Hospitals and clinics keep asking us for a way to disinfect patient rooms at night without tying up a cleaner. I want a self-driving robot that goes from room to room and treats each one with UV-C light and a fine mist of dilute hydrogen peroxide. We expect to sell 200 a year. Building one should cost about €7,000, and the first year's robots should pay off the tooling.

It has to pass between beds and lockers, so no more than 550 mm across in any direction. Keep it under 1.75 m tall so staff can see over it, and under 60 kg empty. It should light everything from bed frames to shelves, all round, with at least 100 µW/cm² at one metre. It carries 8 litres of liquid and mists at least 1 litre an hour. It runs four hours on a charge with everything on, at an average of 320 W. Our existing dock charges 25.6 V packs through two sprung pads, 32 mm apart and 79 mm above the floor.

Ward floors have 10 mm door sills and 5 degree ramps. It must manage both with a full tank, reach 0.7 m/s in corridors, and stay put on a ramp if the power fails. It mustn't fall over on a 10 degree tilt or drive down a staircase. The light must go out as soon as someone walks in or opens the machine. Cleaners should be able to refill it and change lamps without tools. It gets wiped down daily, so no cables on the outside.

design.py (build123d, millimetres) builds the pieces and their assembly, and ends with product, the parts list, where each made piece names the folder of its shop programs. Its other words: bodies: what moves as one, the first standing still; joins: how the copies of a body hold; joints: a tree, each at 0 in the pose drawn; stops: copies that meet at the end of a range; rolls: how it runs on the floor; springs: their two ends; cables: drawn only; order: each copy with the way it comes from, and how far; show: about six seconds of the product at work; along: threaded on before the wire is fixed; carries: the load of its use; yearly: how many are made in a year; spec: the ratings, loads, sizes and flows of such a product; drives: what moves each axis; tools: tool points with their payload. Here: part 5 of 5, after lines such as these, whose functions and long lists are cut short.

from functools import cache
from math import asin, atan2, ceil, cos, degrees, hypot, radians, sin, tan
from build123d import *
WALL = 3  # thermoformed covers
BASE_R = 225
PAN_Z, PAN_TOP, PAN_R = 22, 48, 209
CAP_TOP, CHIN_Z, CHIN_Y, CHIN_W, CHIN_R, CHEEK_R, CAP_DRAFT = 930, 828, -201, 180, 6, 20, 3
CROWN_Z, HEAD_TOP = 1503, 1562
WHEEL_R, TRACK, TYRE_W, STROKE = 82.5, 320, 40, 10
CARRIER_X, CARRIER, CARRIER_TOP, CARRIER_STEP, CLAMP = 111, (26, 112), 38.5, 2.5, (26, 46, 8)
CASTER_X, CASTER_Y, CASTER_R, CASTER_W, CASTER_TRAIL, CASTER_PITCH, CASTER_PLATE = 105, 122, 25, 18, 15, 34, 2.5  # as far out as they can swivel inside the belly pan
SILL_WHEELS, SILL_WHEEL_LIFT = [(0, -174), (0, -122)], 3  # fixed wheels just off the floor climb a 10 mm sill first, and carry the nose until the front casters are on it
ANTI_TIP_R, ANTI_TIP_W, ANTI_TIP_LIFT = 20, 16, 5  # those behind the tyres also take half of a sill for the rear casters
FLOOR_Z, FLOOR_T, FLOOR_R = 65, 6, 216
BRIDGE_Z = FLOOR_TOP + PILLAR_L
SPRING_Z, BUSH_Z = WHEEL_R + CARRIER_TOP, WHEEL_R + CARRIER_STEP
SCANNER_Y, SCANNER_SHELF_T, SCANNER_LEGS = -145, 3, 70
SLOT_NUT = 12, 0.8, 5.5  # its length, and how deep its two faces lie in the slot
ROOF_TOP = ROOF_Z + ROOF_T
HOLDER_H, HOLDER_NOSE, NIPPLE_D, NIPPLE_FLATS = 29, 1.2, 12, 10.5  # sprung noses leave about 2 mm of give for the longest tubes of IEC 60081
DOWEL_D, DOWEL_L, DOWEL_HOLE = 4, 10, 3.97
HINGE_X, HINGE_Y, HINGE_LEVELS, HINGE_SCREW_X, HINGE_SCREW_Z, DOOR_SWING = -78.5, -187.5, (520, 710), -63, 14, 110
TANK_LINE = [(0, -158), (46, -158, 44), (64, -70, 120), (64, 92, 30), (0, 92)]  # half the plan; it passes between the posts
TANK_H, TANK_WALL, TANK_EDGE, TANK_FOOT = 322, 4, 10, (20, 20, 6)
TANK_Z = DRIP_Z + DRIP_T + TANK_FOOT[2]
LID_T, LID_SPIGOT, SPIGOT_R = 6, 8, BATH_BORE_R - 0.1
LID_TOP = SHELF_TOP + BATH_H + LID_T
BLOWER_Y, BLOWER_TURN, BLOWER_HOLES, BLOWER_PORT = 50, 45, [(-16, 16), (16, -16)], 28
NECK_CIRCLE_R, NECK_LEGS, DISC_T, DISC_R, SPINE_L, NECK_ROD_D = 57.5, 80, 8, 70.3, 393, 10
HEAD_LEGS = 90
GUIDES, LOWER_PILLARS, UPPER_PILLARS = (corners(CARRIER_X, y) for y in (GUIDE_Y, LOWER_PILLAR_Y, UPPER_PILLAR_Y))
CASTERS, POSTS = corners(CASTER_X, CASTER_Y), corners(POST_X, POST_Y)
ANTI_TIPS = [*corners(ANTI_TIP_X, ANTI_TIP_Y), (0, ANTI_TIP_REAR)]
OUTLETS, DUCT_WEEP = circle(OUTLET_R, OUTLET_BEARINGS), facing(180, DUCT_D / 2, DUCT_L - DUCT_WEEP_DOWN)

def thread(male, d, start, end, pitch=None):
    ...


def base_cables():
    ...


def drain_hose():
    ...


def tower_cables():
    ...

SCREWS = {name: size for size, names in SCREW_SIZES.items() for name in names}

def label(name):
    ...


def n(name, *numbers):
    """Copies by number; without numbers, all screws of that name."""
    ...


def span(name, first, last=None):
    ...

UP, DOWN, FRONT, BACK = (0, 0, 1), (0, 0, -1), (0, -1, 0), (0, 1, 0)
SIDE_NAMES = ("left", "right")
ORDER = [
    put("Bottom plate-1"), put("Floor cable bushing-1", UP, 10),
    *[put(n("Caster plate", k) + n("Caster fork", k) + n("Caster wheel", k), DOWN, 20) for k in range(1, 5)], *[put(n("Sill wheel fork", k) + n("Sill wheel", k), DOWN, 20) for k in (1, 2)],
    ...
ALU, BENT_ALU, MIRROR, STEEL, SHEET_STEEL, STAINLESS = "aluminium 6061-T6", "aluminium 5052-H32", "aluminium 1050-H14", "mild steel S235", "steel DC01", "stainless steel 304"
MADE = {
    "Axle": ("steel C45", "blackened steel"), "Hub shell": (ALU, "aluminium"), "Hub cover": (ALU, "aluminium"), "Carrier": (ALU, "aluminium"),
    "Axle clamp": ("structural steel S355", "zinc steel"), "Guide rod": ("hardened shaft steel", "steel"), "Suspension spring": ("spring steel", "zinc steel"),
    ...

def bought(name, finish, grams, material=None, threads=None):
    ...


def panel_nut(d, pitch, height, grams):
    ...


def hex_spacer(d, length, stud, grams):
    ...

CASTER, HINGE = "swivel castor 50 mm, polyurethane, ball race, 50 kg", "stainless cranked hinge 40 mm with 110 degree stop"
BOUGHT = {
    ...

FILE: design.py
    "Hinge leaf": bought(HINGE, "stainless steel", 14, STAINLESS), "Hinge arm": bought(HINGE, "stainless steel", 13, STAINLESS),
    "Shoulder spring washer": {"bought": "DIN137 M4"}, "Contact spring washer": {"bought": "DIN137 M5"}, "Head spring washer": {"bought": "DIN137 M5"},
    "Lower UV lamp": bought("UV-C lamp tube T8 G13 15 W, 254 nm, FEP-coated to hold in splinters", "#1fdcf8 plastic", 75, "glass"), "Upper UV lamp": bought("UV-C lamp tube T8 G13 10 W, 254 nm, FEP-coated to hold in splinters", "#1fdcf8 plastic", 55, "glass"),
    "Lamp holder": bought("ceramic G13 twist-lock lamp holder with spring contacts", "#4a525c plastic", 35, threads=[thread(True, NIPPLE_D, (0, 0, 0), (0, 0, -14), 1)]),
    "Holder nut": panel_nut(NIPPLE_D, 1, 4, 4), "Ballast": bought("potted electronic ballast 24 V 40 W", "#c9ccd0 paint", 170, "aluminium"), "Cooling fan": bought("fan 80 x 25, 24 V 2 W", "black plastic", 80),
    "Mist blower": bought("sealed fan 40 x 20, 24 V 3 W, with tachometer", "black plastic", 35), "Pump": bought("diaphragm pump 24 V 6 W, 0.5 l/min, with 6 mm push-in ports", "black plastic", 180),
    "Ultrasonic atomiser": bought("submerged ultrasonic atomiser, three discs, 24 V 72 W, 1.2 l/h", "chrome", 230),
    **{name: bought(size, "black rubber", grams, "rubber FKM") for name, size, grams in (
        ("Atomiser sleeve", "rubber sleeve 58 x 61 x 8", 5), ("Duct sleeve", "rubber sleeve 40 x 44 x 10", 6), ("Pipe grommet", "grommet 6 x 10", 1), ("Lead grommet", "slit grommet 4 x 16", 2),
        ("Overflow grommet", "grommet 14 x 19", 2), ("Level switch gasket", "flat gasket 10 x 16 x 1.5", 1), ("Axle grommet", "grommet 5 x 9", 1))},
    "Tray spigot": bought("flanged hose barb 8 mm", "grey plastic", 2, "ABS"),
    "Drain coupling": bought("self-sealing quick coupling, 6 mm stem and push-in port, FKM seals", "white plastic", 14, "PP"), "Tank foot": bought("self-adhesive rubber foot 20 x 20 x 6", "black rubber", 3, "rubber EPDM"),
    "Tank level sensor": bought("capacitive level sensor 12 V, probe 6 x 316 in a PTFE sheath", "white plastic", 35), "Filter mat": bought("open-cell air filter mat 86 x 84 x 5", "dark grey rubber", 2, "foam"),
    "Hose union": bought("push-in union 6 mm, FKM seals", "white plastic", 5, "PP"),
    "Slot nut": bought("T-slot nut M5 for a 6 mm slot, with spring ball", "zinc steel", 3, "steel", [thread(False, 5, (0, 0, -SLOT_NUT[1]), (0, 0, -SLOT_NUT[2]))]),
    "Level switch": bought("float level switch 24 V 0.5 A", "white plastic", 15, "PP", [thread(True, 10, (0, 0, 0), (0, 0, 22), 1)]), "Level switch nut": panel_nut(10, 1, 3, 3),
    "Lid O-ring": {"bought": "ORING 96x2.5", "material": "rubber FKM"}, "Duct grommet": bought("grommet 40 x 46", "black rubber", 4, "rubber EPDM"), "Tank pad": bought("self-adhesive foam pad 20 x 20 x 12", "black rubber", 1, "foam"),
    "Short cable bushing": bought("snap bushing 22 mm for 4 mm plate", "black plastic", 1, "PA6"), "Long cable bushing": bought("snap bushing 32 mm for 5 mm plate", "black plastic", 2, "PA6"),
    "Floor cable bushing": bought("snap bushing 18 mm for 6 mm plate", "black plastic", 1, "PA6"), "Neck cable bushing": bought("snap bushing 15 mm for 8 mm plate", "black plastic", 1, "PA6"),
    "Filler cap": bought("vented silicone bung for a 54 mm mouth", "blue rubber", 25, "silicone"),
    "Dowel": {"bought": f"ISO2338 {DOWEL_D}x{DOWEL_L}"}, "Board standoff": {"bought": "STANDOFF M3x10"}, "Ceiling camera standoff": {"bought": "STANDOFF M3x12"}, "Boss insert": {"bought": "INSERT M4x8"},
    **{f"{name} nut": {"bought": f"CLINCH M{d}"} for d, names in ((3, ("Driver", "Pump", "Reflector", "Ballast", "Spider")), (4, ("Clip", "Fan", "Roof")), (5, ("Shelf",))) for name in names},
    "Scanner spacer": hex_spacer(4, SCANNER_LEGS, 6, 22), "Pan spacer": hex_spacer(4, FLOOR_Z - PAN_Z - WALL, 6, 12), "Cap spacer": hex_spacer(4, CAP_TOP - WALL - ROOF_TOP, 6, 11),
    "Neck leg": hex_spacer(5, NECK_LEGS, 7, 34), "Head leg": hex_spacer(5, HEAD_LEGS, 10, 39),
    **{label(name): {"bought": f"{standard} {'M' * (standard != 'TAPPING')}{d}x{length}"} for name, (standard, d, length) in SCREWS.items()},
}
PIECES = {**{name: {"folder": name.lower().replace(" ", "_"), "material": material, "finish": finish} for name, (material, finish) in MADE.items()}, **BOUGHT}


def pairs(a, b, how):
    return [[x, y, how] for x, y in zip(a, b * (len(a) // len(b)) if len(b) == 1 else b)]


def each(name, count):
    """Copies 1, 1, 2, 2 and so on: one for each of so many pieces that sit on it."""
    return [copy for copy in span(name, count[0]) for _ in range(count[1])]


JOINS = [
    # The hub's shell and cover are warmed to 70 C and dropped over their bearings, so no force goes through the balls.
    *[join for a, b, how in (("Motor stator", "Axle", "press"), ("Encoder head", "Motor stator", "glue"), ("Cover bearing inner", "Axle", "press"), ("Shell bearing inner", "Axle", "press"),
                             ("Motor rotor", "Hub shell", "glue"), ("Tyre", "Hub shell", "glue"), ("Encoder ring", "Hub cover", "glue"), ("Lip seal", "Hub cover", "press"),
                             ("Cover bearing outer", "Hub cover", "press"), ("Shell bearing outer", "Hub shell", "press"), ("Axle grommet", "Axle", "press"))
      for join in pairs(span(a, 2), span(b, 2), how)],
    *pairs(span("Guide bush", 4), each("Carrier", (2, 2)), "glue"),  # with retaining compound
    *pairs(span("Droop buffer", 4), span("Guide rod", 4), "press"), *pairs(span("Bump buffer", 4), span("Guide rod", 4), "press"),
    *pairs(span("Board standoff", 4), each("Battery guard", (2, 2)), "press"), *pairs(span("Board standoff", 5, 8), ["Gear tray-1"], "press"),
    *pairs(span("Boss insert", 16), span("Skirt boss", 4) + span("Upper shell boss", 2) + span("Skirt boss", 4) + span("Ring boss", 6), "press"),  # knurled and melted in
    *pairs(span("Shelf nut", 2) + span("Pump nut", 2), ["Mist shelf-1"], "press"), *pairs(span("Spider nut", 4) + span("Ceiling camera standoff", 2), ["Head spider-1"], "press"),
    *pairs(span("Driver nut", 8), each("Battery guard", (2, 4)), "press"), *pairs(span("Clip nut", 4), span("Shell clip", 4), "press"),
    *pairs(span("Reflector nut", 12), each("Lamp bracket", (6, 2)), "press"), *pairs(span("Roof nut", 10), n("Lamp bracket", 2, 2, 4, 4, 6, 6) + each("Gear tray", (2, 2)), "press"),
    *pairs(span("Ballast nut", 14), each("Gear tray", (2, 6)) + n("Gear tray", 2, 2), "press"), *pairs(span("Fan nut", 8), each("Gear tray", (2, 4)), "press"),
    *pairs(span("Dowel", 10), ["Top plate-1"], "press"),
    # Bosses, hinge arms, magnets, the tray's spigot, manifold and trim ring are bonded with methacrylate; the rest is stuck on with acrylic tape.
    *pairs(span("Ring boss", 6), ["Base shoulder-1"], "glue"), *pairs(span("Sensor band", 2) + span("Scanner window", 2), 2 * ["Front skirt-1", "Rear skirt-1"], "glue"),
    *pairs(span("Upper shell boss", 2) + span("Lower shell boss", 2), ["Front shell-1"], "glue"), *pairs(span("Surround bead", 6), each("Lamp surround", (3, 2)), "glue"),
    *pairs(span("Lamp surround", 3), ["Front shell-1", "Rear shell-1", "Front shell-1"], "glue"), *pairs(["Catch plate-1", "Door reed switch-1", "Hinge bar-1"], ["Front shell-1"], "glue"),
    *pairs(span("Hinge arm", 2) + span("Door magnet", 2), ["Door-1"], "glue"), *pairs(["Head window-1", "Mist manifold-1", "Trim ring-1"], ["Head cap-1"], "glue"),
    *pairs(span("Battery pad", 2), span("Battery guard", 2), "glue"), *pairs(span("Tank pad", 4), ["Mist shelf-1"], "glue"),
    *pairs(span("Bumper", 2), ["Front skirt-1", "Rear skirt-1"], "glue"), ["Drip tray-1", "Top plate-1", "glue"], *pairs(["Tray spigot-1", *span("Tank foot", 4)], ["Drip tray-1"], "glue"),
    *pairs(span("Battery side pad", 6), each("Battery guard", (2, 3)), "glue"), *pairs(span("Filter mat", 4), ["Rear shell-1"], "glue"),
    ["Touchscreen-1", "Shoulder cap-1", "glue"],
    *pairs(span("Ultrasonic sensor", 4), ["Front skirt-1", "Rear skirt-1", "Rear skirt-1", "Front skirt-1"], "snap"), *pairs(span("Person detector", 3), ["Head flare-1"], "snap"),
    ["Floor cable bushing-1", "Bottom plate-1", "snap"], *pairs(span("Short cable bushing", 2), ["Shoulder plate-1"], "snap"), *pairs(span("Long cable bushing", 2), ["Top plate-1"], "snap"),
    *pairs(span("Neck cable bushing", 6), each("Neck flange", (2, 3)), "snap"), *pairs(span("Mist outlet", 4), ["Head cap-1"], "snap"),
    ["Overflow pipe-1", "Atomiser tray-1", "weld"],  # with hot gas and a polypropylene rod, from below
    *pairs(["Duct sleeve-1", "Pipe grommet-2", "Lead grommet-1"], ["Atomiser lid-1"], "press"), *pairs([*n("Pipe grommet", 1, 3), "Overflow grommet-1", "Filler cap-1"], ["Tank-1"], "press"),
    *pairs(["Dip tube-1", "Feed pipe-1", "Tank level sensor-1", "Mist duct-1"], [*span("Pipe grommet", 3), "Duct sleeve-1"], "press"),
    *pairs([*span("Hose union", 2), "Pump-1"], ["Dip tube-1", "Feed pipe-1", "Drain coupling-1"], "press"),  # a toothed collet grips the pipe
    *pairs(["Ultrasonic atomiser-1", "Atomiser tray-1"], ["Atomiser sleeve-1"], "press"),
    ["Duct grommet-1", "Mist manifold-1", "snap"],
]

BODIES, JOINTS, STOPS, SPRINGS = {"chassis": ["Bottom plate-1"]}, [], [], []
for k, side in enumerate(SIDE_NAMES, 1):
    x = TRACK / 2 * (3 - 2 * k)
    BODIES[side + " carrier"] = [f"{name}-{k}" for name in ("Carrier", "Axle clamp", "Axle", "Axle grommet", "Motor stator", "Encoder head", "Cover bearing inner", "Shell bearing inner", "Brake body")] + [
        *span("Guide bush", 2 * k - 1, 2 * k), *span("Clamp screw", 2 * k - 1, 2 * k), *span("Brake screw", 2 * k - 1, 2 * k)]
    BODIES[side + " wheel"] = [f"{name}-{k}" for name in ("Hub shell", "Hub cover", "Motor rotor", "Tyre", "Encoder ring", "Lip seal", "Cover bearing outer", "Shell bearing outer", "Brake disc")] + span(
        "Hub screw", 6 * k - 5, 6 * k)
    JOINTS += [{"name": side + " suspension", "type": "slide", "on": "chassis", "moves": side + " carrier", "at": [*GUIDES[2 * k - 1], WHEEL_R + CARRIER_TOP / 2], "axis": UP, "range": [-STROKE, STROKE]},
               {"name": side + " wheel", "type": "hinge", "on": side + " carrier", "moves": side + " wheel", "at": [x, 0, WHEEL_R], "axis": [1, 0, 0]}]
    STOPS += [{"joint": side + " suspension", "at": -STROKE, "between": [f"Carrier-{k}", f"Droop buffer-{2 * k}"]},
              {"joint": side + " suspension", "at": STROKE, "between": [f"Guide bush-{2 * k}", f"Bump buffer-{2 * k}"]}]
    SPRINGS += [{"copy": f"Suspension spring-{g}", "from": ["chassis", [*GUIDES[g - 1], BRIDGE_Z]], "to": [side + " carrier", [*GUIDES[g - 1], SPRING_Z]]} for g in (2 * k - 1, 2 * k)]
for k, (x, y) in enumerate(CASTERS, 1):
    BODIES[f"caster fork {k}"], BODIES[f"caster wheel {k}"] = n("Caster fork", k), n("Caster wheel", k)
    JOINTS += [{"name": f"caster swivel {k}", "type": "hinge", "on": "chassis", "moves": f"caster fork {k}", "at": [x, y, FLOOR_Z - 9], "axis": UP},
               {"name": f"caster wheel {k}", "type": "hinge", "on": f"caster fork {k}", "moves": f"caster wheel {k}", "at": [x, y + CASTER_TRAIL, CASTER_R], "axis": [1, 0, 0]}]
for name, points, z in (("sill wheel", SILL_WHEELS, CASTER_R + SILL_WHEEL_LIFT), ("anti-tip wheel", ANTI_TIPS, ANTI_TIP_R + ANTI_TIP_LIFT)):
    for k, point in enumerate(points, 1):
        BODIES[f"{name} {k}"] = n(name.capitalize(), k)
        JOINTS.append({"name": f"{name} {k}", "type": "hinge", "on": "chassis", "moves": f"{name} {k}", "at": [*point, z], "axis": [1, 0, 0]})
BODIES["door"] = ["Door-1", "Door handle-1", "Start button-1", "Start button nut-1", *n("Handle screw"), *span("Hinge arm", 2), *span("Door magnet", 2)]
JOINTS.append({"name": "door", "type": "hinge", "on": "chassis", "moves": "door", "at": [HINGE_X, HINGE_Y, HINGE_LEVELS[0]], "axis": DOWN, "range": [0, DOOR_SWING],
               "holds_by": ["Door magnet-1", "Catch plate-1"]})
STOPS += [{"joint": "door", "at": 0, "between": ["Door magnet-1", "Catch plate-1"]}, {"joint": "door", "at": DOOR_SWING, "between": ["Hinge arm-1", "Hinge leaf-1"]}]

product = {
    "name": "UV disinfection mobile robot",
    "yearly": 200,
    "pieces": PIECES,
    "bodies": BODIES,
    "joins": JOINS,
    "joints": JOINTS,
    "stops": STOPS,
    "springs": SPRINGS,
    "drives": [{"joint": side + " wheel", "by": [f"Motor stator-{k}", f"Motor rotor-{k}"], "rated": 5, "peak": 12, "speed": 576, "brake": True} for k, side in enumerate(SIDE_NAMES, 1)],
    "rolls": {"along": FRONT, "wheels": [[side + " wheel", f"Tyre-{k}"] for k, side in enumerate(SIDE_NAMES, 1)] + [[f"caster wheel {k}", f"Caster wheel-{k}"] for k in range(1, 5)]},
    "tools": [{"on": "Tank-1", "at": [0, (TANK_LINE[0][1] + TANK_LINE[-1][1]) / 2, TANK_Z + TANK_WALL], "payload_kg": 8}],
    "carries": [{"on": ["Tank-1"], "newtons": 80}],
    # Supply rails
    #   B+     25.6 V, 40 A: battery, main fuse, power board. The dock charges it at 6 A through the two contacts and two diodes.
    #   KEY    25.6 V, 4 A: B+ through its fuse and the main switch. It feeds the computer, the stop button and the 12 V converter. The computer gives 12 V and 5 V to what hangs on it.
    #   COIL   25.6 V, 1 A: KEY through the stop button's first channel. It feeds both brakes and the contactor's coil, and charges SW+ through a resistor.
    #   SW+    25.6 V, 30 A: B+ through the contactor, which closes only once SW+ is charged. It feeds both wheel drivers, the lamps and the mist unit. A diode returns braking current to B+.
    #   12 V, 1 A: converter on the power board, for the router, person detectors, level sensor, dock receiver and rear ultrasonic sensors.
    #   ENABLE 12 V, 0.2 A: through the stop button's second channel. It feeds the cliff sensors, both bumpers' relays and, through them, the drivers' permit inputs; without it the controller board drops lamps and mist.
    #   5 V and 3.3 V on the controller board: from SW+. If that board still answers after a stop, the contactor has stuck and the computer refuses to start.
    # Loads and inputs
    #   Each wheel motor with its Hall sensors and encoder: its wheel driver, by one lead through the hollow axle; 6 A rated, 15 A peak. The drivers hang on SW+ and RS-485 at the power board.
    #   Forward permit: both front cliff sensors and the front safety edge relay in series. Reverse permit: both rear cliff sensors and the rear safety edge relay in series.
    #   A driver that loses its permit ramps down at 1.3 m/s2, without the computer. The drivers are capped at 0.7 m/s forward and 0.05 m/s in reverse.
    #   Bumpers: each has a safety edge relay, which opens when the edge is pressed or its lead is broken; the front one also tells the computer. The edge gives 4 mm, a stop from 0.1 m/s: scanner and sonars must slow the robot first.
    #   Brakes, 0.3 A each: a switch on the power board, which the computer closes after the start button. Without power they give 121 N: from 0.7 m/s the filled robot stops, once they have closed,
    #   in about 0.12 m on the level and 0.21 m down 5 degrees, where they hold it more than twice over.
    #   The release button beside the main switch lifts the brakes while it is held, so that the robot can be pushed when stopped or switched off.
    #   Lamps, 120 W: six ballasts in two banks, each with a 5 A fuse and a watched switch on the controller board. The door's reed switch and the person detectors gate those switches
    #   and also carry the coil current of a relay in the banks' supply.
    #   Atomiser, 72 W, behind a 5 A fuse, and behind a 2 A fuse the pump, the blower and both fans: switches on the controller board. The atomiser runs only while the blower turns.
    #   Level switch, tank level sensor, blower tachometer (behind a blocking diode) and start button: inputs of the controller board. The trunk, fused at 15 A, joins it to the power board.
    #   The start button's ring light: the controller board's 5 V through a resistor, by the third core of the button's lead.
    #   Scanner, both cameras, touchscreen, speaker, router, front ultrasonic sensors and the dock's voltage: the computer.
    #   The pack's charge gauge, the dock receiver and the rear ultrasonic sensors: RS-485 at the power board.
    "cables": base_cables() + tower_cables() + [drain_hose()],
    "order": ORDER,
    "show": [{"move": {"door": DOOR_SWING}, "seconds": 1}, {"move": {"door": 0}, "seconds": 1}, {"light": True, "seconds": 0.5}, {"move": {"roll": 600}, "seconds": 3, "steady": True},
             {"move": {"left suspension": 8, "right suspension": 8}, "seconds": 0.4}, {"move": {"left suspension": 0, "right suspension": 0}, "seconds": 0.4}],
    "spec": {"grams": 52000, "size": [2 * BASE_R, 2 * BASE_R + 8, HEAD_TOP + 12], "volts": 25.6, "watts": 320, "run_hours": 4,
             "flows": [{"of": "mist", "bar": 0.001, "in": [0, BLOWER_Y, LID_TOP - LID_T], "out": [*OUTLETS[0], HEAD_TOP + 8], "bore": 10}]},
}
